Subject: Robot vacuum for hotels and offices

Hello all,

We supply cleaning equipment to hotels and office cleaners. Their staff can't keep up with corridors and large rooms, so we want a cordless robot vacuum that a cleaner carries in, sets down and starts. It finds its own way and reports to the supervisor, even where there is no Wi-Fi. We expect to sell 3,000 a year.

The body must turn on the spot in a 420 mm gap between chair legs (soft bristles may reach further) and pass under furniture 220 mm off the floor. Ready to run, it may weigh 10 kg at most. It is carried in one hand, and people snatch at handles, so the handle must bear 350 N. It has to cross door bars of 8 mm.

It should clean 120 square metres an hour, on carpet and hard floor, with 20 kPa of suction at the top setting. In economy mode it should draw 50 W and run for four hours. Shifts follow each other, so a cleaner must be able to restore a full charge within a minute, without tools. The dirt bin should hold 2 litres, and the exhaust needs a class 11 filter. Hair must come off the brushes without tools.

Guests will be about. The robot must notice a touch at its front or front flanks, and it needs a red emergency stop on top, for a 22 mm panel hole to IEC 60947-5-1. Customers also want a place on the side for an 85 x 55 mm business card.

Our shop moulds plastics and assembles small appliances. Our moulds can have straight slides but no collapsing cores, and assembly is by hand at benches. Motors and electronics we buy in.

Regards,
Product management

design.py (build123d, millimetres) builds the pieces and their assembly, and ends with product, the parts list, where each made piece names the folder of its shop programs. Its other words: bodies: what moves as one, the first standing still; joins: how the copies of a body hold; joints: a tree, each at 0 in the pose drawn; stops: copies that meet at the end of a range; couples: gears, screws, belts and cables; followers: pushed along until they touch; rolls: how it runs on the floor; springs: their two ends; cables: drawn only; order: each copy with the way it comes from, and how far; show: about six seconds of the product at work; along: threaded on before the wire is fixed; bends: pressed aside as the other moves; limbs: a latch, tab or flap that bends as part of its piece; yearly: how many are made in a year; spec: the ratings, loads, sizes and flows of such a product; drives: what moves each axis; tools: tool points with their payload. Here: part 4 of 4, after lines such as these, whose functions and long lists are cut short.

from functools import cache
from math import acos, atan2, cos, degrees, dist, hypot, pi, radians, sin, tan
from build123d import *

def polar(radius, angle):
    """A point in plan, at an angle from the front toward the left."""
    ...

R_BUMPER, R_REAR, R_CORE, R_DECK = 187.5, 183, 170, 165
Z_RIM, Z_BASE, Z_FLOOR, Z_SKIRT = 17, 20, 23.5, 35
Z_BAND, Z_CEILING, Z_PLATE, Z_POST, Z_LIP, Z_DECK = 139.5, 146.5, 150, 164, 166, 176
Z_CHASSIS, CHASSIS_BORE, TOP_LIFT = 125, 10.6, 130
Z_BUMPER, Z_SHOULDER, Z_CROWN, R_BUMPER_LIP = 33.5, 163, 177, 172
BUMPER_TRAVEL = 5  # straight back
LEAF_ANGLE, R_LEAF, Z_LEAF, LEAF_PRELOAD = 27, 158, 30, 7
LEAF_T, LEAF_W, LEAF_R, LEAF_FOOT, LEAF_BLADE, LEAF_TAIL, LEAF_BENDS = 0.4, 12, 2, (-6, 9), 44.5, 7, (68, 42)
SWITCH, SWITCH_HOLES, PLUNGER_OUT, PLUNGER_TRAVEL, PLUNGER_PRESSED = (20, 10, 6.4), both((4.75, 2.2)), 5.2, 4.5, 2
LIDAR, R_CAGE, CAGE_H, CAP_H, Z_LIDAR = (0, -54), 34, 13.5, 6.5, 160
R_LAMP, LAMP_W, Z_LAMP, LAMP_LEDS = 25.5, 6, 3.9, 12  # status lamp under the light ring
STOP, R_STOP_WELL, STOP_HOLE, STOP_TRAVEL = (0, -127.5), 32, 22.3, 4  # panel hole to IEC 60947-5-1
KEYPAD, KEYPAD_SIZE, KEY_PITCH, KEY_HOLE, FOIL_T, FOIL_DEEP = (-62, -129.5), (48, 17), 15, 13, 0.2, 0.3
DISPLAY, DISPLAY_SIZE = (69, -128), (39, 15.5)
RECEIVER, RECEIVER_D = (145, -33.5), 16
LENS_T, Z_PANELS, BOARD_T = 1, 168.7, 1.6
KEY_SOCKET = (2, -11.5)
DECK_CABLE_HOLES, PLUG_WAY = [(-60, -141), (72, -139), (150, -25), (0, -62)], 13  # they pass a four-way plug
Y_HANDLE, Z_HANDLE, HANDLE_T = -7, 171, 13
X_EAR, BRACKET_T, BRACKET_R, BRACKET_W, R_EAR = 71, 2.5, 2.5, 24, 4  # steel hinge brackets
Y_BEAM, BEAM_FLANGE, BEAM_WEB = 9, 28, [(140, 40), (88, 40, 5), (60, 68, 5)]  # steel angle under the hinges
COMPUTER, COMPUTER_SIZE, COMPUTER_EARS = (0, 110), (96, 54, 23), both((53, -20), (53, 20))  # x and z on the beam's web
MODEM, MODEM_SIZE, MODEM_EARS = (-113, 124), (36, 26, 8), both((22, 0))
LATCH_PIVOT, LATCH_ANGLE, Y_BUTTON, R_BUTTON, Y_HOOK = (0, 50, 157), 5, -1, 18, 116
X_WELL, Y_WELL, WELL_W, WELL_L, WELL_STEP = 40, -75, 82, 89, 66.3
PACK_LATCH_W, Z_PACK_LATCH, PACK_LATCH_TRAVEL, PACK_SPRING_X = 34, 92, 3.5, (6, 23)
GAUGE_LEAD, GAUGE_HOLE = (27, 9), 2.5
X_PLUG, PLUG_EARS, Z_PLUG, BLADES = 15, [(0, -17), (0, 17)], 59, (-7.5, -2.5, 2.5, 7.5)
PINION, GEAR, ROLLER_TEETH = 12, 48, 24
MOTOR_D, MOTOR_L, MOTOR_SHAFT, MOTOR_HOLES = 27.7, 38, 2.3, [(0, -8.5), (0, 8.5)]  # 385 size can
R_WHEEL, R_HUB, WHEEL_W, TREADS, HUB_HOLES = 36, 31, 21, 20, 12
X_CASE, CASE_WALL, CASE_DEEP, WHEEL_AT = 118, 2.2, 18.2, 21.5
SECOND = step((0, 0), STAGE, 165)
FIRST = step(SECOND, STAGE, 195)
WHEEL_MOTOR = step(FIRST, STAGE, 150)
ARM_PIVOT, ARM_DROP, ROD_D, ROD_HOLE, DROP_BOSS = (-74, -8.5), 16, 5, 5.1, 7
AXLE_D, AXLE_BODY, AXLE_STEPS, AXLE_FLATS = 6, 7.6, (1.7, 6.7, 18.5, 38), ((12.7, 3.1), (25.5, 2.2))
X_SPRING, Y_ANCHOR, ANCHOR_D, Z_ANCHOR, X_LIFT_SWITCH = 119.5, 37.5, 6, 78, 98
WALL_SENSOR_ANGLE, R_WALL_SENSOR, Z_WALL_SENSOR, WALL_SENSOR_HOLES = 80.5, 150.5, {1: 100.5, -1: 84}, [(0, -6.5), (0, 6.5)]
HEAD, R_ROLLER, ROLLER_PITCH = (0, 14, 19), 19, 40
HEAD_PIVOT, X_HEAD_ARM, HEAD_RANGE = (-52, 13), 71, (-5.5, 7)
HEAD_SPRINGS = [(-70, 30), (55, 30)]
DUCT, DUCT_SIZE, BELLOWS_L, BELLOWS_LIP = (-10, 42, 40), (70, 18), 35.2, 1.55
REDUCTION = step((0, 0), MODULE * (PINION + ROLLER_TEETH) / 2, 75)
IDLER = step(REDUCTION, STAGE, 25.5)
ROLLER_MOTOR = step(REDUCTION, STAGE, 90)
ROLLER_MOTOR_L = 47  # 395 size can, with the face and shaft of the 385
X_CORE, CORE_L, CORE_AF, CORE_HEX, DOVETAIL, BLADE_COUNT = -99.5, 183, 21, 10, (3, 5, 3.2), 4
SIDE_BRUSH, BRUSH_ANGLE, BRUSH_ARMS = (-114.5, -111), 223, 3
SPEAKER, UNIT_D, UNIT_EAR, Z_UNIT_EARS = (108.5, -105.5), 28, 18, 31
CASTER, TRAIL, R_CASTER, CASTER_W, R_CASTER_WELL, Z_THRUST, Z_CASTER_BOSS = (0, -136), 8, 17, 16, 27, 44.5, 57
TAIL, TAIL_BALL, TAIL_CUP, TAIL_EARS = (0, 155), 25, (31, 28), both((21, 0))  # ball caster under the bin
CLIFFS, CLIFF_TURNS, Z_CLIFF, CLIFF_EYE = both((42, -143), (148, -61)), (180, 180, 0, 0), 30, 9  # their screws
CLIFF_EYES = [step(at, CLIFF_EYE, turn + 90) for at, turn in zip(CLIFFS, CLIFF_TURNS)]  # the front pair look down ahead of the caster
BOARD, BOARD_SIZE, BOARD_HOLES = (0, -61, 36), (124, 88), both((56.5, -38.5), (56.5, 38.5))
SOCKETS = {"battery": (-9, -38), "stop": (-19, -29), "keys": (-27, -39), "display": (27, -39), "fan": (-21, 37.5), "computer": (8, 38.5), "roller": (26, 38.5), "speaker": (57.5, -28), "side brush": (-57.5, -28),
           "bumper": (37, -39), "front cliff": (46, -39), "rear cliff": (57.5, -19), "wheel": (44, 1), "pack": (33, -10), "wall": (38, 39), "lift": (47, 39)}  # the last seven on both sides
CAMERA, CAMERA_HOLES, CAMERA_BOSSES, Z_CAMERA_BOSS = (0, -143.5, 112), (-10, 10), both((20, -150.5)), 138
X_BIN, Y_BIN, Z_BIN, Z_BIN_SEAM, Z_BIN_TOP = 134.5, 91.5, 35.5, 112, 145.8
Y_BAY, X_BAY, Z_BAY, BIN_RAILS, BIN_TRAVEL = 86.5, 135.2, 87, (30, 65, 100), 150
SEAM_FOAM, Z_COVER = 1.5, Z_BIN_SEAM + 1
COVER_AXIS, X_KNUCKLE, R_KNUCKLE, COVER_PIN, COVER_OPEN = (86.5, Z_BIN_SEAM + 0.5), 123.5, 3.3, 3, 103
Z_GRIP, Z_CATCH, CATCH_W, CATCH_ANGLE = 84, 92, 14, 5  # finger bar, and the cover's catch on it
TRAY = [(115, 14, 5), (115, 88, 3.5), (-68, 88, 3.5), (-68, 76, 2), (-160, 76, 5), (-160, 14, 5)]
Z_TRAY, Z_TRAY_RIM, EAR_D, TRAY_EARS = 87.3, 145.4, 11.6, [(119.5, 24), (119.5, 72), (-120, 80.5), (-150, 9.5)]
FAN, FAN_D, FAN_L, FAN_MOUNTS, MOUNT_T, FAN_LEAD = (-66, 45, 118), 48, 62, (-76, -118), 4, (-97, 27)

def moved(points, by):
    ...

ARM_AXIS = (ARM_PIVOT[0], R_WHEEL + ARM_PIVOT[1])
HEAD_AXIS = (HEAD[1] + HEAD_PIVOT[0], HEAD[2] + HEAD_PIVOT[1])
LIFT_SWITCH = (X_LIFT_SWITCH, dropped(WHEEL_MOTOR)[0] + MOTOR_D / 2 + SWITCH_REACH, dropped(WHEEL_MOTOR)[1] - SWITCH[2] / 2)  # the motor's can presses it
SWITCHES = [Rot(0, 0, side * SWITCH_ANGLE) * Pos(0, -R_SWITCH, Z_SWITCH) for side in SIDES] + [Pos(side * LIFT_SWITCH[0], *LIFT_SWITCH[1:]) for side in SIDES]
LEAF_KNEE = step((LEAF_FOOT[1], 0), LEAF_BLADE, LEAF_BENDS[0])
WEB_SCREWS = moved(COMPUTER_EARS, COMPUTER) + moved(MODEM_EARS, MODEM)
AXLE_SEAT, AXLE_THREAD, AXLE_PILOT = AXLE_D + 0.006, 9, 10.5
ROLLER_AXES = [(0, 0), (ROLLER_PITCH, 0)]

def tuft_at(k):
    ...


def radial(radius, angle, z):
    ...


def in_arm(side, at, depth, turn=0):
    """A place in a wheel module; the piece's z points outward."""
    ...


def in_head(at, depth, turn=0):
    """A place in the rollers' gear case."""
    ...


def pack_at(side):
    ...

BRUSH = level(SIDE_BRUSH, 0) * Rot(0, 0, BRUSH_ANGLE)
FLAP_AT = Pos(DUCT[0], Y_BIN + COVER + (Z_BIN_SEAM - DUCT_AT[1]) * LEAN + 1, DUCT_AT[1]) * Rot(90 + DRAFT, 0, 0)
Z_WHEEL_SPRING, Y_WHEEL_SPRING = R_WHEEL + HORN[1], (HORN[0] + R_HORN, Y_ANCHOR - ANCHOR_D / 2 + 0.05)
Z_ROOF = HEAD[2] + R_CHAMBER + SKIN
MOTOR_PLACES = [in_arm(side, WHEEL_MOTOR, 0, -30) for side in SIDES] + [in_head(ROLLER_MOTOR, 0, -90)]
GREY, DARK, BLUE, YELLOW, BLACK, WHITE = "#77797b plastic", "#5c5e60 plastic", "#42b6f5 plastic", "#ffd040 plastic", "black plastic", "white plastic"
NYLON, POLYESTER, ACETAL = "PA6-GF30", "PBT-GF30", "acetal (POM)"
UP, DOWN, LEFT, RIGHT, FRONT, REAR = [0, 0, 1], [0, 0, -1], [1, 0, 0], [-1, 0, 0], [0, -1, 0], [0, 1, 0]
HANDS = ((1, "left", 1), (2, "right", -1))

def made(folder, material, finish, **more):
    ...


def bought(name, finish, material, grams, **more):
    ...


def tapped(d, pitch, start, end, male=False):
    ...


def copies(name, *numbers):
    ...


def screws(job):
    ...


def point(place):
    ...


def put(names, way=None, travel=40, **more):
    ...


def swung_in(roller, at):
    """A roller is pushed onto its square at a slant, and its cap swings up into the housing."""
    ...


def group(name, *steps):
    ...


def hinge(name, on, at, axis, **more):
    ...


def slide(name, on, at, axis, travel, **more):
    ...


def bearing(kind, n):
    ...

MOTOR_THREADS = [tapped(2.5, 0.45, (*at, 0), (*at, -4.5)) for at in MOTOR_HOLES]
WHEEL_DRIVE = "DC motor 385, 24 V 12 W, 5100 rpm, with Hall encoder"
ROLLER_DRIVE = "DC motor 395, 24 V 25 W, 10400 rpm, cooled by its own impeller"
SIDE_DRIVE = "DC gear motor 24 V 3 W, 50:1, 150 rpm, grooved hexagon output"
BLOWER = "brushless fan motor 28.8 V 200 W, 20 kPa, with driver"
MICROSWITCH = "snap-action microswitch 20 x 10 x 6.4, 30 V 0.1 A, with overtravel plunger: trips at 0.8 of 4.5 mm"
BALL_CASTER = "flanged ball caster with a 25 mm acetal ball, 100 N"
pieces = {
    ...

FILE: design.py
    "Stop button nut": bought("panel nut M22 x 1", BLACK, "PA6", 2, threads=[tapped(22, 1, (0, 0, 0), (0, 0, 5))]),
    "Stop contact block": bought("contact block, 2 normally closed, 48 V 10 A", BLACK, "PA6", 35),
    "Key board": made("key_board", "FR4", "green"),
    "Key overlay": made("key_overlay", "PET", "#2fa5ea plastic"),
    "Display": bought("OLED display module 0.91 inch, 3.3 V", BLACK, "FR4", 5),
    "Display lens": made("display_lens", "acrylic", "#26282b plastic"),
    "Remote receiver": bought("infrared receiver module 38 kHz, 5 V", BLACK, "FR4", 2),
    "Receiver lens": made("receiver_lens", "acrylic", "#3a3c3f plastic"),
    "Depth sensor": bought("3D depth sensor module 5 V 1.5 W", "#303236 plastic", "aluminium", 20, threads=[tapped(3, 0.5, (0, z, 0), (0, z, 5)) for z in CAMERA_HOLES]),
    "Sensor bracket": made("sensor_bracket", "galvanised steel DX51D", "zinc steel"),
    "Pack well": made("pack_well", "PC-ABS V0", BLUE),
    "Pack plug": bought("four-blade battery plug 48 V 20 A", BLACK, "PA6", 12),
    "Pack shell": made("pack_shell", "PC-ABS V0", GREY),
    "Pack back": made("pack_back", "PC-ABS V0", GREY),
    "Pack latch": made("pack_latch", ACETAL, YELLOW),
    "Pack spring": made("pack_spring", "spring steel", "steel"),
    "Cell block": bought("lithium-ion battery 4S3P of 18650 cells, 14.4 V 8.7 Ah, with protection board and thermistor", "#3f7fc0 plastic", "steel", 640),
    "Pack socket": bought("four-blade battery socket 48 V 20 A", BLACK, "PA6", 12),
    "Charge gauge": bought("membrane key with charge lamps, 5 V", BLUE, "PET", 1),
    "Bin tub": made("bin_tub", "PC-ABS", GREY),
    "Bin cover": made("bin_cover", "PC-ABS", GREY),
    "Cover gasket": made("cover_gasket", "foam", "black foam"),
    "Cover pin": {"bought": "ISO2338 3x12"},
    "Filter": bought("pleated HEPA filter, class 11, with mesh, 168 x 24 x 63", WHITE, "ABS", 65),
    "Filter gasket": made("filter_gasket", "foam", "black foam"),
    "Bin flap": made("bin_flap", "rubber EPDM", "black rubber"),
    "Fan tray": made("fan_tray", POLYESTER, BLACK),
    "Exhaust seal": made("exhaust_seal", "foam", "black foam"),
    "Silencer": made("silencer", "foam", "black foam"),
    "Tray gasket": made("tray_gasket", "foam", "black foam"),
    "Fan mount": made("fan_mount", "rubber EPDM", "black rubber"),
    "Fan": bought(BLOWER, "aluminium", "aluminium", 240),
    "Fan impeller": bought(BLOWER, "aluminium", "aluminium", 35),
    **{f"{hand.title()} wheel {part}": made(f"{hand}_wheel_{part}", material, finish) for _, hand, _ in HANDS
       for part, material, finish in (("case", "zinc", "zinc"), ("cover", "zinc", "zinc"), ("hood", POLYESTER, BLACK))},
    "Wheel motor": bought(WHEEL_DRIVE, "zinc steel", "steel", 88, threads=MOTOR_THREADS),
    "Wheel motor shaft": bought(WHEEL_DRIVE, "steel", "steel", 1.5),
    "Motor pinion": made("motor_pinion", "sintered steel", "steel"),
    "Step gear": made("step_gear", ACETAL, WHITE),
    "Gear pin": {"bought": "ISO2338 3x20"},
    "Output gear": made("output_gear", "PA6", WHITE),
    "Axle": made("axle", "stainless steel 303", "stainless steel", threads=[tapped(3, 0.5, (0, 0, AXLE_STEPS[3]), (0, 0, AXLE_STEPS[3] - AXLE_THREAD))]),
    "Axle bearing inner ring": {"bought": "BEARING 686"},
    "Axle bearing outer ring": {"bought": "BEARING 686"},
    "Wheel hub": made("wheel_hub", NYLON, "#c9c9c6 plastic"),
    "Tyre": made("tyre", "TPE", "#3c3c3c rubber"),
    "Arm rod": {"bought": "ISO2338 5x40"},
    "Wheel spring": made("wheel_spring", "spring steel", "steel"),
    "Wall sensor": bought("line-laser wall sensor in its housing, 5 V 0.5 W", DARK, "ABS", 24),
    "Switch": bought(MICROSWITCH, BLACK, "PA6", 1.8),
    "Switch plunger": bought(MICROSWITCH, "red plastic", "PA6", 0.2),
    "Brush housing": made("brush_housing", POLYESTER, BLACK),
    "Brush guard": made("brush_guard", "PC-ABS", BLACK),
    "Suction lip": made("suction_lip", "rubber EPDM", "black rubber"),
    "Roller gear case": made("roller_case", POLYESTER, BLACK),
    "Roller gear cover": made("roller_cover", POLYESTER, BLACK),
    "Roller motor": bought(ROLLER_DRIVE, "zinc steel", "steel", 108, threads=MOTOR_THREADS),
    "Roller motor shaft": bought(ROLLER_DRIVE, "steel", "steel", 2),
    "Reduction pinion": made("reduction_pinion", "sintered bronze", "bronze"),
    "Reduction wheel": made("reduction_wheel", ACETAL, WHITE),
    "Idler gear": made("idler_gear", "PA6", WHITE),
    "Roller gear": made("roller_gear", ACETAL, WHITE),
    "Roller core": made("roller_core", "aluminium 6063-T6", "aluminium"),
    "Bristle strip": bought("nylon strip brush, dovetail back, 183 long", BLACK, "PA6", 5),
    "Roller blade": made("roller_blade", "TPE", "#42b6f5 rubber"),
    "Drive plug": made("drive_plug", "TPU", YELLOW),
    "Idle plug": made("idle_plug", ACETAL, YELLOW),
    "Roller cap": made("roller_cap", ACETAL, YELLOW),
    "Roller bearing inner ring": {"bought": "BEARING 688"},
    "Roller bearing outer ring": {"bought": "BEARING 688"},
    "Head pin": bought("centre-grooved pin ISO 8742, 4 x 16", "steel", "steel", 1.6),
    "Head spring": made("head_spring", "spring steel", "steel"),
    "Bellows": made("bellows", "silicone", "black rubber"),
    "Bellows ring": made("bellows_ring", "stainless steel 304", "stainless steel"),
    "Bellows tie": bought("cable tie 2.5 x 250", BLACK, "PA6", 0.7, flexible=True),
    "Side brush": made("side_brush", "TPU", "#2a2a2a rubber"),
    "Bristle tuft": bought("tuft of nylon bristles, 54 long", "#b9b9b9 plastic", "PA6", 0.3, flexible=True),
    "Side brush motor": bought(SIDE_DRIVE, "zinc steel", "steel", 75),
    "Side brush shaft": bought(SIDE_DRIVE, "steel", "steel", 4),
    "Caster fork": made("caster_fork", NYLON, BLACK),
    "Caster stem": made("caster_stem", "stainless steel 303", "stainless steel"),
    "Caster clip": {"bought": "DIN6799 5"},
    "Caster wheel": made("caster_wheel", "PA6", BLACK),
    "Caster axle": bought("axle pin 4 x 24, knurled at one end", "steel", "steel", 2.4),
    "Tail caster": bought(BALL_CASTER, BLACK, "PA6", 14),
    "Tail ball": bought(BALL_CASTER, WHITE, ACETAL, 11.5),
    "Cliff sensor": bought("infrared cliff sensor 3.3 V", BLACK, "ABS", 3),
    "Speaker": bought("loudspeaker 28 mm, 8 ohm 2 W", BLACK, "steel", 22),
    "Main board": made("main_board", "FR4", "green"),
    "Screw": {"bought": "TAPPING 2.9x9.5"},
    "Switch screw": {"bought": "TAPPING 2.2x13"},
    "Motor screw": {"bought": "ISO7045 M2.5x6"},  # with a locking patch
    "Hub screw": {"bought": "ISO7045 M3x8"},  # with a locking patch
    "Unit screw": {"bought": "ISO7045 M3x5"},
    "Beam screw": {"bought": "ISO7045 M2.5x5"},
    "Bracket stud": {"bought": "STUD M4x15"},
    "Bracket nut": {"bought": "ISO10511 M4"},
    "Washer": bought("large washer ISO 7093 M3", "zinc steel", "steel", 0.35),
    "Guide washer": bought("penny washer M3 x 15", "zinc steel", "steel", 1.1),
}

bodies = {
    "chassis": ["Base-1"],
    "bumper": ["Bumper-1", "Left trim-1", "Right trim-1", "Lower rim-1", "Rub strip-1", "Bezel-1", *screws("lower rim")],
    "handle": ["Handle-1", *copies("Handle pin", 1, 2)],
    "bin latch": ["Bin latch-1"],
    "bin": ["Bin tub-1", "Bin flap-1", *copies("Cover pin", 1, 2)],
    "bin cover": ["Bin cover-1", "Cover gasket-1", "Filter-1", "Filter gasket-1"],
    "lidar": ["Lidar head-1"],
    "stop button": ["Stop button head-1"],
    "fan": ["Fan impeller-1"],
    "side brush": ["Side brush-1", "Side brush shaft-1", *copies("Bristle tuft", 1, 2, 3)],
    "caster": ["Caster fork-1", "Caster stem-1", "Caster clip-1", "Caster axle-1"],
    "caster wheel": ["Caster wheel-1"],
    "tail ball": ["Tail ball-1"],
    "brush head": ["Brush housing-1", "Brush guard-1", "Roller gear case-1", "Roller gear cover-1", "Roller motor-1", *copies("Motor screw", 5, 6), *copies("Gear pin", 5, 6), *copies("Roller cap", 1, 2),
                   *copies("Roller bearing outer ring", 1, 2, 3, 4), *copies("Head pin", 1, 2), *screws("roller case"), *screws("roller cover"),
                   "Suction lip-1"],
    "roller rotor": ["Roller motor shaft-1", "Motor pinion-3"],
    "reduction": ["Reduction pinion-1", "Reduction wheel-1"],
    "idler": ["Idler gear-1"],
}
joins = [
    ["Left trim-1", "Bumper-1", "glue"], ["Right trim-1", "Bumper-1", "glue"], ["Bezel-1", "Bumper-1", "glue"], ["Rub strip-1", "Lower rim-1", "glue"], ["Card holder-1", "Side panel-1", "glue"],
    ["Key overlay-1", "Deck-1", "glue"], ["Display lens-1", "Deck-1", "glue"], ["Receiver lens-1", "Deck-1", "glue"], ["Lidar cap-1", "Lidar cage-1", "weld"], ["Light ring-1", "Lidar cap-1", "glue"],
    ["Stop contact block-1", "Stop button-1", "press"],
    ["Cover gasket-1", "Bin cover-1", "glue"], ["Filter-1", "Bin cover-1", "snap"], ["Filter gasket-1", "Filter-1", "glue"], ["Tray gasket-1", "Fan tray-1", "glue"],
    ["Bin flap-1", "Bin tub-1", "glue"], ["Silencer-1", "Fan tray-1", "glue"], ["Exhaust seal-1", "Fan tray-1", "glue"], ["Status lamp-1", "Lidar cap-1", "glue"],
    ["Caster stem-1", "Caster fork-1", "press"], ["Caster axle-1", "Caster fork-1", "press"], ["Motor pinion-3", "Roller motor shaft-1", "glue"], ["Reduction wheel-1", "Reduction pinion-1", "press"],
    *[[f"Bristle tuft-{n}", "Side brush-1", "glue"] for n in (1, 2, 3)],
    *[[f"Bracket stud-{n}", f"Handle bracket-{(n + 1) // 2}", "press"] for n in (1, 2, 3, 4)],
    ["Brush guard-1", "Brush housing-1", "snap"], ["Side brush-1", "Side brush shaft-1", "snap"], ["Suction lip-1", "Brush guard-1", "glue"], ["Bellows tie-1", "Bellows-1", "tie"],
    *[[f"{a}-{n}", b, "press"] for n in (1, 2) for a, b in (("Handle pin", "Handle-1"), ("Head pin", "Brush housing-1"), ("Fan mount", "Fan-1"), ("Cover pin", "Bin tub-1"))],
]

joints = [
    # The bumper floats in its square windows: this is a push from ahead. One on a flank moves it along a diagonal, onto that side's switch alone
    slide("bumper", "chassis", (0, -R_BUMPER, Z_BUMPER), REAR, [0, BUMPER_TRAVEL]),
    hinge("handle", "chassis", (0, Y_HANDLE, Z_HANDLE), LEFT, range=[0, 90], holds_by="hand"),
    hinge("bin latch", "chassis", LATCH_PIVOT, LEFT, range=[0, LATCH_ANGLE]),
    slide("bin", "chassis", (0, Y_BIN, Z_BIN), REAR, [0, BIN_TRAVEL], after={"bin latch": LATCH_ANGLE}, comes_out=True),
    hinge("bin cover", "bin", (0, *COVER_AXIS), LEFT, range=[0, COVER_OPEN], after={"bin latch": LATCH_ANGLE, "bin": BIN_TRAVEL, "cover catch": CATCH_ANGLE}, holds_by=["Bin cover-1", "Bin tub-1"]),
    hinge("lidar", "chassis", (*LIDAR, Z_DECK), UP),
    slide("stop button", "chassis", (*STOP, Z_PLATE), DOWN, [0, STOP_TRAVEL], holds_by=["Stop button head-1", "Stop button-1"]),
    hinge("fan", "chassis", FAN, LEFT),
    hinge("side brush", "chassis", (*SIDE_BRUSH, Z_BASE), UP),
    hinge("caster", "chassis", (*CASTER, Z_THRUST), UP),
    hinge("caster wheel", "caster", (0, CASTER[1] + TRAIL, R_CASTER), LEFT),
    hinge("tail ball", "chassis", (*TAIL, TAIL_BALL / 2), LEFT) | {"type": "ball", "range": [-180, 180]},
    hinge("brush head", "chassis", (0, *HEAD_AXIS), LEFT, range=list(HEAD_RANGE), lifted=True),
    hinge("roller rotor", "brush head", point(in_head(ROLLER_MOTOR, 0)), LEFT),
    hinge("reduction", "brush head", point(in_head(REDUCTION, 10)), LEFT),
    hinge("idler", "brush head", point(in_head(IDLER, 10)), LEFT),
]
stops = [
    *[{"joint": "bumper", "at": at, "between": ["Lower rim-1", "Base-1"]} for at in (0, BUMPER_TRAVEL)],
    {"joint": "handle", "at": 0, "between": ["Handle-1", "Lid-1"]}, {"joint": "handle", "at": 90, "between": ["Handle-1", "Handle bracket-1"]},
    {"joint": "bin latch", "at": 0, "between": ["Bin latch-1", "Frame-1"]}, {"joint": "bin latch", "at": LATCH_ANGLE, "between": ["Bin latch-1", "Frame-1"]},
    {"joint": "bin", "at": 0, "between": ["Bin tub-1", "Bellows-1"]},
    {"joint": "bin cover", "at": 0, "between": ["Cover gasket-1", "Bin tub-1"]}, {"joint": "bin cover", "at": COVER_OPEN, "between": ["Filter-1", "Bin tub-1"]},
    *[{"joint": "brush head", "at": at, "between": ["Brush housing-1", "Base-1"]} for at in HEAD_RANGE],
]
couples = [
    {"follows": "reduction", "drive": "front roller", "ratio": -ROLLER_TEETH / PINION, "between": ["Reduction pinion-1", "Roller gear-1"]},
    {"follows": "roller rotor", "drive": "reduction", "ratio": -GEAR / PINION, "between": ["Motor pinion-3", "Reduction wheel-1"]},
    {"follows": "idler", "drive": "reduction", "ratio": -PINION / GEAR, "between": ["Idler gear-1", "Reduction pinion-1"]},
    {"follows": "rear roller", "drive": "idler", "ratio": -GEAR / ROLLER_TEETH, "between": ["Roller gear-2", "Idler gear-1"]},
]
drives = [
    {"joint": "front roller", "by": ["Roller motor-1", "Roller motor shaft-1"], "rated": 0.15, "peak": 0.4, "speed": 7800},
    {"joint": "side brush", "by": ["Side brush motor-1", "Side brush shaft-1"], "rated": 0.05, "peak": 0.15, "speed": 900},
    {"joint": "fan", "by": ["Fan-1", "Fan impeller-1"], "rated": 0.02, "peak": 0.03, "speed": 480000},
    {"joint": "lidar", "by": ["Lidar-1", "Lidar head-1"], "rated": 0.001, "peak": 0.002, "speed": 2160},
]
springs = [{"copy": "Button spring-1", "from": ["chassis", [0, Y_BUTTON, Z_PLATE]], "to": ["bin latch", [0, Y_BUTTON, Z_DECK - 1]]}]
followers, modules = [], []

for n, name, blades in ((1, "front roller", "Bristle strip"), (2, "rear roller", "Roller blade")):
    strips = copies(blades, *range(1, BLADE_COUNT + 1))
    bodies[name] = [f"{part}-{n}" for part in ("Roller gear", "Roller core", "Drive plug", "Idle plug")] + strips + copies("Roller bearing inner ring", 2 * n - 1, 2 * n)
    joints.append(hinge(name, "brush head", point(in_head(ROLLER_AXES[n - 1], 0)), LEFT))
    joins += [[f"Drive plug-{n}", f"Roller core-{n}", "press"], [f"Idle plug-{n}", f"Roller core-{n}", "press"],
              [f"Roller bearing inner ring-{2 * n - 1}", f"Roller gear-{n}", "press"], [f"Roller bearing outer ring-{2 * n - 1}", "Roller gear case-1", "press"],
              [f"Roller bearing inner ring-{2 * n}", f"Idle plug-{n}", "press"], [f"Roller bearing outer ring-{2 * n}", f"Roller cap-{n}", "press"]]
    at = moved(HEAD_SPRINGS, HEAD)[n - 1]
    springs.append({"copy": f"Head spring-{n}", "from": ["brush head", [*at, Z_ROOF]], "to": ["chassis", [*at, Z_TRAY]]})
    modules += [group(f"{name} cap", put(f"Roller cap-{n}"), put(bearing("Roller", 2 * n), LEFT)),
                group(name, put(f"Roller core-{n}"), put(strips, LEFT, 200), put(f"Drive plug-{n}", LEFT), put(f"Idle plug-{n}", RIGHT), put(f"@{name} cap", RIGHT))]

for n, hand, side in HANDS:
    arm, wheel, pack = f"{hand} arm", f"{hand} wheel", f"{hand} pack"
    case, cover, hood = (f"{hand.title()} wheel {part}-1" for part in ("case", "cover", "hood"))
    out, inward, pair = [side, 0, 0], [-side, 0, 0], (2 * n - 1, 2 * n)
    first, second = copies("Step gear", *pair)
    bodies[arm] = [case, cover, f"Wheel motor-{n}", *copies("Motor screw", *pair), *copies("Gear pin", *pair), *copies("Axle bearing outer ring", *pair), *screws(f"wheel cover {side}")]
    bodies[wheel] = [f"{part}-{n}" for part in ("Axle", "Output gear", "Wheel hub", "Tyre", "Hub screw", "Washer")] + copies("Axle bearing inner ring", *pair)
    bodies[pack] = [f"{part}-{n}" for part in ("Pack shell", "Pack back", "Cell block", "Pack socket", "Charge gauge", "Pack spring")] + screws(f"pack {side}")
    bodies |= {f"{hand} second gear": [second], f"{hand} first gear": [first], f"{hand} rotor": [f"Wheel motor shaft-{n}", f"Motor pinion-{n}"], f"{pack} latch": [f"Pack latch-{n}"],
               f"{hand} bumper switch": [f"Switch plunger-{n}"], f"{hand} lift switch": [f"Switch plunger-{n + 2}"]}
    joins += [[f"Motor pinion-{n}", f"Wheel motor shaft-{n}", "glue"], [f"Tyre-{n}", f"Wheel hub-{n}", "overmould"], [f"Charge gauge-{n}", f"Pack shell-{n}", "glue"],
              *[[f"Axle bearing inner ring-{k}", f"Axle-{n}", "press"] for k in pair], *[[f"Axle bearing outer ring-{k}", seat, "press"] for k, seat in zip(pair, (case, cover))]]
    joints += [
        hinge(arm, "chassis", (side * X_CASE, *ARM_AXIS), LEFT, range=[-ARM_DROP, 0], lifted=True),
        hinge(wheel, arm, point(in_arm(side, (0, 0), WHEEL_AT + WHEEL_W / 2)), LEFT),
        *(hinge(f"{hand} {name}", arm, point(in_arm(side, at, 8)), LEFT) for name, at in (("second gear", SECOND), ("first gear", FIRST), ("rotor", WHEEL_MOTOR))),
        slide(pack, "chassis", point(pack_at(side)), UP, [0, 110], after={f"{pack} latch": PACK_LATCH_TRAVEL}, comes_out=True, holds_by="hand"),  # let go, it drops back and latches
        slide(f"{pack} latch", pack, point(pack_at(side) * Pos(0, 0, Z_PACK_LATCH)), out, [0, PACK_LATCH_TRAVEL]),
        slide(f"{hand} bumper switch", "chassis", point(SWITCHES[n - 1]), list(SWITCHES[n - 1].y_axis.direction), [0, PLUNGER_TRAVEL]),
        slide(f"{hand} lift switch", "chassis", point(SWITCHES[n + 1]), REAR, [0, PLUNGER_TRAVEL]),
    ]
    stops += [{"joint": arm, "at": 0, "between": [case, hood]}, {"joint": arm, "at": -ARM_DROP, "between": [case, "Base-1"]}, {"joint": pack, "at": 0, "between": [f"Pack back-{n}", f"Pack well-{n}"]},
              {"joint": f"{pack} latch", "at": 0, "between": [f"Pack latch-{n}", f"Pack back-{n}"]}, {"joint": f"{pack} latch", "at": PACK_LATCH_TRAVEL, "between": [f"Pack latch-{n}", f"Pack shell-{n}"]}]
    couples += [{"follows": follower, "drive": driver, "ratio": -GEAR / PINION, "between": between} for follower, driver, between in (
        (f"{hand} second gear", wheel, [second, f"Output gear-{n}"]), (f"{hand} first gear", f"{hand} second gear", [first, second]), (f"{hand} rotor", f"{hand} first gear", [f"Motor pinion-{n}", first]))]
    drives.append({"joint": wheel, "by": [f"Wheel motor-{n}", f"Wheel motor shaft-{n}"], "rated": 0.4, "peak": 1, "speed": 480})
    followers += [{"joint": f"{hand} bumper switch", "between": [f"Switch plunger-{n}", "Bumper-1"], "toward": -1}, {"joint": f"{hand} lift switch", "between": [f"Switch plunger-{n + 2}", f"Wheel motor-{n}"], "toward": -1}]
    leaf_at, seats = radial(R_LEAF, side * LEAF_ANGLE, Z_LEAF), [point(pack_at(side) * Pos(x, 0, Z_PACK_LATCH + 1.5)) for x in PACK_SPRING_X]
    springs += [{"copy": f"Wheel spring-{n}", "from": [arm, [side * X_SPRING, Y_WHEEL_SPRING[0], Z_WHEEL_SPRING]], "to": ["chassis", [side * X_SPRING, Y_WHEEL_SPRING[1], Z_WHEEL_SPRING]]},
                {"copy": f"Leaf spring-{n}", "from": ["chassis", point(leaf_at * Pos(LEAF_FOOT[0], 0, 0))], "to": ["bumper", point(leaf_at * Pos(LEAF_KNEE[0] - 0.2, 0, LEAF_KNEE[1]))]},
                {"copy": f"Pack spring-{n}", "from": [f"{pack} latch", seats[0]], "to": [pack, seats[1]]}]
    modules += [
        group(f"{hand} cover", put(cover), put(bearing("Axle", pair[1]), inward)),
        group(f"{hand} tyre", put(f"Wheel hub-{n}"), put(f"Tyre-{n}", in_place="poured")),  # injected round the hub
        group(arm, put(case), put(bearing("Axle", pair[0]), out), put([f"Wheel motor-{n}", f"Wheel motor shaft-{n}"], inward), put(copies("Motor screw", *pair), out), put(f"Motor pinion-{n}", out),
              put(copies("Gear pin", *pair), out), put(first, out), put(second, out), put(f"Axle-{n}", out), put(f"Output gear-{n}", out), put(f"@{hand} cover", out), put(screws(f"wheel cover {side}"), out),
              put(f"@{hand} tyre", out), put(f"Washer-{n}", out), put(f"Hub screw-{n}", out)),
        group(f"{hand} hood", put(hood), put(f"Wall sensor-{n}", UP, 60), put(screws(f"wall sensor {side}"), UP)),
        group(f"{hand} well", put(f"Pack well-{n}"), put(f"Pack plug-{n}", DOWN), put(screws(f"plug {side}"), DOWN)),
        group(pack, put(f"Pack back-{n}"), put(f"Pack socket-{n}", out), put(f"Cell block-{n}", out, 60), put(f"Pack latch-{n}", out), put(f"Pack spring-{n}", out), put(f"Pack shell-{n}", out, 60),
              put(screws(f"pack {side}"), out, 60), put(f"Charge gauge-{n}", UP)),
    ]

order = [
    *modules,
    group("reduction", put("Reduction pinion-1"), put("Reduction wheel-1", LEFT)),
    group("roller drive", put("Roller gear case-1"), put(bearing("Roller", 1), LEFT), put(bearing("Roller", 3), LEFT), put(["Roller motor-1", "Roller motor shaft-1"], RIGHT), put(copies("Motor screw", 5, 6), LEFT),
          put(copies("Gear pin", 5, 6), LEFT), put(copies("Roller gear", 1, 2), LEFT), put("Idler gear-1", LEFT), put("@reduction", LEFT), put("Motor pinion-3", LEFT), put("Roller gear cover-1", LEFT), put(screws("roller cover"), LEFT)),
    group("duct", put("Bellows-1"), put(copies("Bellows ring", 1, 2), in_place="opened")),
    group("head", put("Brush housing-1"), put("@roller drive", LEFT, 60), put(screws("roller case"), LEFT), put("@duct", REAR), put("Bellows tie-1", in_place="tied")),
    group("guard", put("Brush guard-1"), put("Suction lip-1", DOWN)),
    group("caster", put("Caster fork-1"), put("Caster stem-1", UP), put("Caster wheel-1", DOWN), put("Caster axle-1", LEFT)),
    group("brush", put("Side brush-1"), *(put(f"Bristle tuft-{k + 1}", list((BRUSH * tuft_at(k)).z_axis.direction), 15) for k in range(BRUSH_ARMS))),
    group("blower", put(["Fan-1", "Fan impeller-1"]), put("Fan mount-1", LEFT), put("Fan mount-2", RIGHT)),
    group("tray", put("Fan tray-1"), put("Silencer-1", UP, 70), put("@blower", UP, 70), put("Tray gasket-1", UP), put("Exhaust seal-1", RIGHT)),
    group("turret", put("Lidar cage-1"), put("Lidar cap-1", UP), put("Status lamp-1", UP), put("Light ring-1", UP)),
    *(group(f"{hand} bracket", put(f"Handle bracket-{n}"), put(copies("Bracket stud", 2 * n - 1, 2 * n), UP)) for n, hand, _ in HANDS),
    group("carrier", put("Handle-1"), put("@left bracket", DOWN), put("@right bracket", DOWN), put("Handle pin-1", LEFT), put("Handle pin-2", RIGHT)),
    group("deck", put("Deck-1"), put(["Key overlay-1", "Display lens-1", "Receiver lens-1"], UP)),
    group("eye", put("Sensor bracket-1"), put("Depth sensor-1", FRONT), put(copies("Unit screw", 1, 2), REAR)),
    group("beam", put("Cross beam-1"), put(["Computer-1", "Modem-1"], FRONT), put(copies("Beam screw", *range(1, 1 + len(WEB_SCREWS))), FRONT)),
    group("top", put("Frame-1"), put("@left well", UP, 120), put("@right well", UP, 120), put("Rear rim-1", UP), put(screws("rim"), DOWN),
          put(["Stop button-1", "Stop button head-1"], UP, 60), put("Stop button nut-1", DOWN), put("Stop contact block-1", DOWN), put(["Lidar-1", "Lidar head-1"], UP), put(screws("lidar"), UP),
          put("@turret", UP), put(screws("cage"), DOWN), put(["Key board-1", "Display-1", "Remote receiver-1"], UP), put(screws("panels"), UP), put("Button spring-1", UP), put("Bin latch-1", UP),
          put("Lid-1", UP), put(screws("lid"), DOWN), put("@carrier", UP), put("@beam", DOWN, 130), put(copies("Bracket nut", 1, 2, 3, 4), DOWN),
          put("@left pack", UP, 120), put("@right pack", UP, 120),
          put("@deck", UP), put(screws("deck"), DOWN),
          put("@eye", DOWN, 130), put(screws("camera"), DOWN), put("@tray", DOWN, 130), put(screws("tray"), DOWN)),
    group("left panel", put("Side panel-1"), put("Card holder-1", LEFT)),
    group("shell", put("Bumper-1"), put("Left trim-1", LEFT), put("Right trim-1", RIGHT)),
    group("skirt", put("Lower rim-1"), put("Rub strip-1", FRONT)),
    group("cover", put("Bin cover-1"), put("Cover gasket-1", DOWN)),
    group("bin", put("Bin tub-1"), put("Bin flap-1", UP, 80), put("@cover", path=[[0, 1.4, 0], [0, 0, 50]]), put("Cover pin-1", LEFT, 20), put("Cover pin-2", RIGHT, 20), put("Filter-1", FRONT), put("Filter gasket-1", FRONT, 60)),
    put("Base-1"), put(["Tail caster-1", "Tail ball-1"], DOWN), put(screws("tail"), DOWN), put("@caster", DOWN), put("Caster clip-1", RIGHT, 15),
    put(["Side brush motor-1", "Side brush shaft-1"], UP), put(["Speaker-1", *copies("Cliff sensor", 1, 2, 3, 4), *copies("Leaf spring", 1, 2)], UP), put(screws("floor"), UP),
    put("@head", UP, 130), put("Head pin-1", RIGHT, 16), put("Head pin-2", LEFT, 16),  # the outer lug backs each arm
    *(put([f"Switch-{k}", f"Switch plunger-{k}"], UP) for k in (1, 2, 3, 4)), put(copies("Switch screw", *range(1, 9)), UP),
    put("@left arm", UP, 130), put("@right arm", UP, 130), put("Arm rod-1", LEFT), put("Arm rod-2", RIGHT), put("@left hood", UP, 110), put("@right hood", UP, 110), put(screws("hoods"), DOWN),
    put(copies("Wheel spring", 1, 2), UP), put(copies("Washer", 3, 4), UP), put(screws("anchors"), UP), put("Main board-1", UP, 100), put(screws("main board"), UP), put(copies("Head spring", 1, 2), UP),
    put("@left panel", UP, 110), put("Vent panel-1", UP, 110), put("@bin", REAR, BIN_TRAVEL),
    # The top's leads are plugged in from the front while it is held up. The bin stands drawn out meanwhile, and then lifts the latch's hook by its ramp
    put("@top", UP, TOP_LIFT, aside=dict.fromkeys([*bodies["bin"], *bodies["bin cover"], "bin flap", "cover catch"], [0, 60, 0])), put(screws("chassis"), DOWN, 120),
    put("@shell", UP, 170), put("@skirt", DOWN), put(screws("lower rim"), DOWN), put(copies("Guide washer", 1, 2, 3, 4), DOWN), put(screws("guides"), DOWN), put("Bezel-1", FRONT),
    *(swung_in(name, at) for name, at in zip(("@front roller", "@rear roller"), ROLLER_AXES)), put("@guard", DOWN),
    put("@brush", DOWN),
]

# A unit with one lead has a sheathed cable that holds all its cores; red and black pairs and the blue link are single wires.
# Rails
#   VBAT 28.8 V (33.6 V when full), 15 A fuse: the two packs in series, by the two pack leads and their link. Switched off, the robot takes 0.5 mA.
#   +5 V, 3 A: step-down converter on VBAT. +3.3 V, 0.3 A: regulator on +5 V. The start key wakes the converter, the controller holds it on,
#     and lets go when the key is held, the packs are low or the robot has stood idle, once the computer has shut down.
#   VM 28.8 V, 12 A: VBAT through two MOSFETs with a soft start. It feeds every motor but the lidar's, and is off until the controller asks for it.
#     Their drive (0.3 mA) runs through one contact of the stop button, and VM falls 0.2 s after it opens, whatever the controller does.
#     The other contact tells the controller at once, which brakes the wheels in that time and doesn't start again without the start key.
# Loads and inputs, each on its own lead to the socket of that name
#   wheels: DRV8871, limited to 0.64 A, which is 1 N m and spares the gears, with the encoder's four cores to the controller's timers; braked by shorting
#   roller: DRV8870, 2.75 A. side brush: DRV8870, 0.4 A. The controller reads both shunts: after 0.3 s at the limit it reverses the brush once, then stops it
#   fan: its own driver, 7 A from VM, with speed and tacho cores
#   cliff and wall sensors: analogue inputs. keys: resistor ladder and the start key's core. bumper and lift switches: digital inputs. packs: thermistors
#   display: I2C. speaker: PAM8302. computer: +5 V and a serial line
#   lidar, depth sensor, remote receiver, modem and status lamp: +5 V and data from the computer's sockets
# Each lead from the top to the main board has a loop between the pack wells, long enough to plug it in with the top lifted off.
def lead(d, finish, leaves, enters, *way, start="chassis", end="chassis"):
    """A cable through points, with the directions in which it leaves the first and enters the last."""
    way = [Vector(p) for p in way]
    between = [(b - a).normalized() + (c - b).normalized() for a, b, c in zip(way, way[1:], way[2:])]
    on = [start] + [start if start == end else "chassis"] * len(between) + [end]
    return {"d": d, "finish": finish, "through": [[body, list(p), list(Vector(v).normalized())] for body, p, v in zip(on, way, [leaves, *between, enters])]}


def to_socket(name, d, finish, leaves, *way, side=1, pin=(0, 0, 0), **more):
    """A lead that comes down into its socket on the main board; on the right it is mirrored."""
    flip = lambda p: [v * k for v, k in zip(p, (side, 1, 1))]
    return lead(d, finish, flip(leaves), DOWN, *map(flip, way), flip(Vector(BOARD) + Vector(*SOCKETS[name], BOARD_T) + pin), **more)


def two_wires(name, d, leaves, terminal, spread, apart, *way, **more):
    """A red and a black wire from two terminals, side by side to their socket."""
    return [to_socket(name, d, finish, leaves, Vector(terminal) + Vector(spread) * k, *(Vector(p) + Vector(apart) * k for p in way), pin=Vector(apart) * k, **more)
            for k, finish in ((1, RED), (-1, BLACK_LEAD))]


def hairpin(x, rise, fall, top):
    """Spare length of a lead: it goes up at one y and comes down at another."""
    z = top - abs(rise - fall) / 2
    return [(x, rise, z - 22), (x, rise, z), (x, (rise + fall) / 2, top), (x, fall, z), (x, fall, z - 30)]


def on_computer(x):
    return x, Y_BEAM - BRACKET_T - COMPUTER_SIZE[2] + 9, COMPUTER[1] - COMPUTER_SIZE[1] / 2 + 7


RED, BLACK_LEAD, SHEATH = "red rubber", "black rubber", "grey rubber"
X_BLADE, Z_BLADE = X_WELL + X_PLUG - 4, Z_PLUG - 3.5
Y_SOCKET = {name: BOARD[1] + y for name, (_, y) in SOCKETS.items()}
cables = [
    to_socket("battery", 3, RED, RIGHT, (X_BLADE, Y_WELL + BLADES[0], Z_BLADE), (28, -80, 56), (4, -72, 68), *hairpin(-4, -70, Y_SOCKET["battery"], 132), pin=(2.5, 0, 0)),
    to_socket("battery", 3, BLACK_LEAD, LEFT, (-X_BLADE, Y_WELL + BLADES[0], Z_BLADE), (-32, -80, 56), (-15, -73, 68), *hairpin(-11, -70, Y_SOCKET["battery"], 136), pin=(-2.5, 0, 0)),
    lead(3, "blue rubber", RIGHT, RIGHT, (X_BLADE, Y_WELL + BLADES[3], Z_BLADE), (0, -62, 56), (-X_BLADE, Y_WELL + BLADES[3], Z_BLADE)),
    to_socket("stop", 3.5, BLACK_LEAD, DOWN, (-6, STOP[1] + 5, Z_PLATE - 48), (-10, -118, 86), (-17, -100, 76), (-19.5, -64, 79), *hairpin(-20, -54, Y_SOCKET["stop"], 134)),
    to_socket("fan", 4.5, BLACK_LEAD, DOWN, (*FAN_LEAD, 102), (*FAN_LEAD, Z_TRAY + 3), (-95.5, 23.5, 77), (-86, 10, 67), (-62, -12, 62), (-40, -32, 56), (-27, -50, 62), *hairpin(-24.5, -58, Y_SOCKET["fan"], 126)),
    *two_wires("roller", 2, (-0.4, -1, 0), point(MOTOR_PLACES[2] * Pos(0, 0, -ROLLER_MOTOR_L - 4)), (0, 0, -10), (1.25, 0, 0), (31, 0, 60), (28, -15, 58), start="brush head"),
    *two_wires("side brush", 1.5, LEFT, (SIDE_BRUSH[0] + 12, SIDE_BRUSH[1], 55), (0, 2, 0), (0, 1, 0), (-80, -104, 54), (-63, -93, 50)),
    *two_wires("speaker", 1.5, RIGHT, (SPEAKER[0] - 9.8, SPEAKER[1], 39.5), (0, 2, 0), (0, 1, 0), (82, -102, 45), (66, -93, 50)),
    *(to_socket(name, 3, finish, DOWN, start, (*hole, Z_CEILING), (way * 52, -135, 108), (way * 33, -119, 82), (way * 31, -92, 70), (way * 29, -68, 78), *hairpin(way * 28, -62, Y_SOCKET[name], 140))
      for name, finish, start, hole, way in (("keys", BLACK_LEAD, (*moved([KEY_SOCKET], KEYPAD)[0], Z_PANELS), DECK_CABLE_HOLES[0], -1),
                                             ("display", SHEATH, (DECK_CABLE_HOLES[1][0], DISPLAY[1] - 8, Z_PANELS), DECK_CABLE_HOLES[1], 1))),
    to_socket("computer", 3.5, SHEATH, DOWN, (18, -1, COMPUTER[1] - COMPUTER_SIZE[1] / 2), (18, -10, 68), (18, -32, 62), (17, -50, 70), *hairpin(14, -54, Y_SOCKET["computer"], 128)),
    lead(1.5, BLACK_LEAD, DOWN, REAR, *((0, LIDAR[1] + y, z) for y, z in ((R_LAMP, Z_DECK + CAGE_H + Z_LAMP), (24.5, 186), (22.5, 176), (21, 162), (13, 154.5), (1, 155))),
         (0, DECK_CABLE_HOLES[3][1] + 3.5, Z_CEILING), (1, -48, 114), (2, -28, 93), on_computer(2)),
    lead(3, BLACK_LEAD, DOWN, REAR, (*DECK_CABLE_HOLES[3], Z_LIDAR), (*DECK_CABLE_HOLES[3], Z_CEILING), (3, -54, 112), (7, -32, 92), on_computer(8)),
    lead(3, BLACK_LEAD, DOWN, REAR, (0, CAMERA[1] - 8, CAMERA[2] - 16), (2, -139, 82), (5, -100, 80), (1, -50, 86), on_computer(-6)),
    lead(3, SHEATH, DOWN, RIGHT, (RECEIVER[0] + 3, RECEIVER[1] + 5, Z_PANELS), (*DECK_CABLE_HOLES[2], Z_CEILING), (138, -15, 127), (100, -6, 114), (COMPUTER_SIZE[0] / 2, -1, COMPUTER[1])),
    lead(3, BLACK_LEAD, DOWN, LEFT, (MODEM[0] + 10, 2.5, MODEM[1] - MODEM_SIZE[1] / 2), (-90, 1, 98), (-66, 0, 101), (-COMPUTER_SIZE[0] / 2, -1, COMPUTER[1] - 6)),
]
for _, hand, side in HANDS:
    (front, rear), sensor = CLIFF_EYES[::2], polar(R_WALL_SENSOR + 8, WALL_SENSOR_ANGLE)
    inside, pack = lambda *at: point(pack_at(side) * Pos(*at)), dict.fromkeys(("start", "end"), f"{hand} pack")
    cables += [
        to_socket("wheel", 3, BLACK_LEAD, RIGHT, point(in_arm(1, WHEEL_MOTOR, -MOTOR_L - 7)), (56, -64, 49.5), side=side, start=f"{hand} arm"),
        *two_wires("pack", 1.2, RIGHT, (X_BLADE, Y_WELL, Z_BLADE), (0, BLADES[2], 0), (0, 1, 0), (40, -75, 56), (35, -70, 63), (34.5, -56, 69), *hairpin(34, -48, Y_SOCKET["pack"], 132), side=side),
        to_socket("front cliff", 3, SHEATH, UP, (*front, Z_CLIFF + 3), (43, -141, 55), (45, -116, 57), side=side),
        to_socket("rear cliff", 3, SHEATH, UP, (*rear, Z_CLIFF + 3), (149, -57, 49), (145, -68, 62), (133, -83, 64), (114, -87, 58), (95, -87, 55), (69, -85, 51), side=side),
        *two_wires("bumper", 1.5, list(SWITCHES[0].y_axis.direction), point(SWITCHES[0] * Pos(0, 8, 3.2)), SWITCHES[0].x_axis.direction * 8, (0, 1.5, 0), (124, -87, 45), (100, -89, 48), (72, -106, 46), (46, -108, 47), side=side),
        *two_wires("lift", 1.5, UP, Vector(LIFT_SWITCH) + (0, 7, 4.4), (8, 0, 0), (0, 1.5, 0), (80, -30, 57), (56, -23, 52), side=side),
        to_socket("wall", 3, BLACK_LEAD, (-1, 0.2, 0), (*sensor, Z_WALL_SENSOR[side] + 19), (130, -14, Z_WALL_SENSOR[side] + 12), (100, -10, 91), (70, -14, 72), (45, -20, 58), side=side),
        *(lead(d, finish, [-side, 0, -0.8], [-side, 0, 0], inside(26, y, 10.9), inside(14, y, 5.5), inside(0, y, 5), **pack)
          for y, d, finish in zip(BLADES, (2.5, 1.2, 1.2, 2.5), (RED, BLACK_LEAD, RED, BLACK_LEAD))),  # the inner pair is the thermistor's
        *(lead(1, finish, DOWN, DOWN, *(inside(GAUGE_LEAD[0], GAUGE_LEAD[1] + y, z) for z in (99, 84)), **pack) for y, finish in ((0.55, RED), (-0.55, BLACK_LEAD))),
    ]

product = {
    "name": "Commercial robot vacuum",
    "yearly": 3000,
    "pieces": pieces, "bodies": bodies, "joins": joins, "joints": joints, "stops": stops, "couples": couples, "followers": followers, "springs": springs, "drives": drives, "order": order, "cables": cables,
    # The brush meets the gear case only while the robot is lifted, and the caster only while that is swung round
    "bends": [["Bellows-1", "Brush housing-1"], ["Bellows tie-1", "Brush housing-1"], ["Side brush-1", "Right wheel case-1"], ["Side brush-1", "Right wheel cover-1"],
              *([tuft, other] for tuft in copies("Bristle tuft", 1, 2, 3) for other in ("Caster wheel-1", "Right wheel case-1", "Right wheel cover-1"))],
    "limbs": [{"name": "bin flap", "of": "Bin flap-1", "box": [[-40, -14, -1], [40, 11, 2]], "at": point(FLAP_AT * Pos(0, 11, 0)), "axis": LEFT, "range": [0, 60]},
              {"name": "cover catch", "of": "Bin cover-1", "box": [[-CATCH_W, R_REAR, Z_GRIP - 1], [CATCH_W, R_REAR + 6, Z_COVER - 0.5]], "at": [0, R_REAR + 1.1, Z_COVER], "axis": LEFT, "range": [0, CATCH_ANGLE]}],
    "tools": [{"on": "Bin tub-1", "at": [0, Y_HOOK + 15, Z_BIN + 30], "payload_kg": 1}],
    "rolls": {"along": FRONT, "wheels": [["left wheel", "Tyre-1"], ["right wheel", "Tyre-2"], ["caster wheel", "Caster wheel-1"], ["tail ball.turn", "Tail ball-1"]]},
    "show": [
        {"move": {"roll": 300, "side brush": 720, "front roller": 1440, "lidar": 1080, "fan": 3600}, "seconds": 2.5, "steady": True},
        {"move": {"bumper": BUMPER_TRAVEL}, "seconds": 0.3},
        {"move": {"bumper": 0, "roll": 200, "side brush": 1080, "front roller": 2160, "lidar": 1440, "fan": 5400}, "seconds": 1},
        {"move": {"handle": 90, "bin latch": LATCH_ANGLE, "left pack latch": PACK_LATCH_TRAVEL}, "seconds": 0.8},
        {"move": {"bin": 90, "left pack": 70}, "seconds": 1.4},
    ],
    "spec": {
        "size": [375, 375, 197], "grams": 8600, "volts": 28.8, "watts": 50, "run_hours": 4,
        "loads": [{"on": bracket, "newtons": 175, "way": UP} for bracket in copies("Handle bracket", 1, 2)],
        "flows": [{"of": "air", "bar": 0.2, "in": [DUCT[0], HEAD[1] + ROLLER_PITCH / 2, Z_ROOF - 4], "out": [TRAY[-1][0] - 6, FAN[1], FAN[2] + 8], "open": {"bin flap": 60}, "bore": 3}],
    },
}
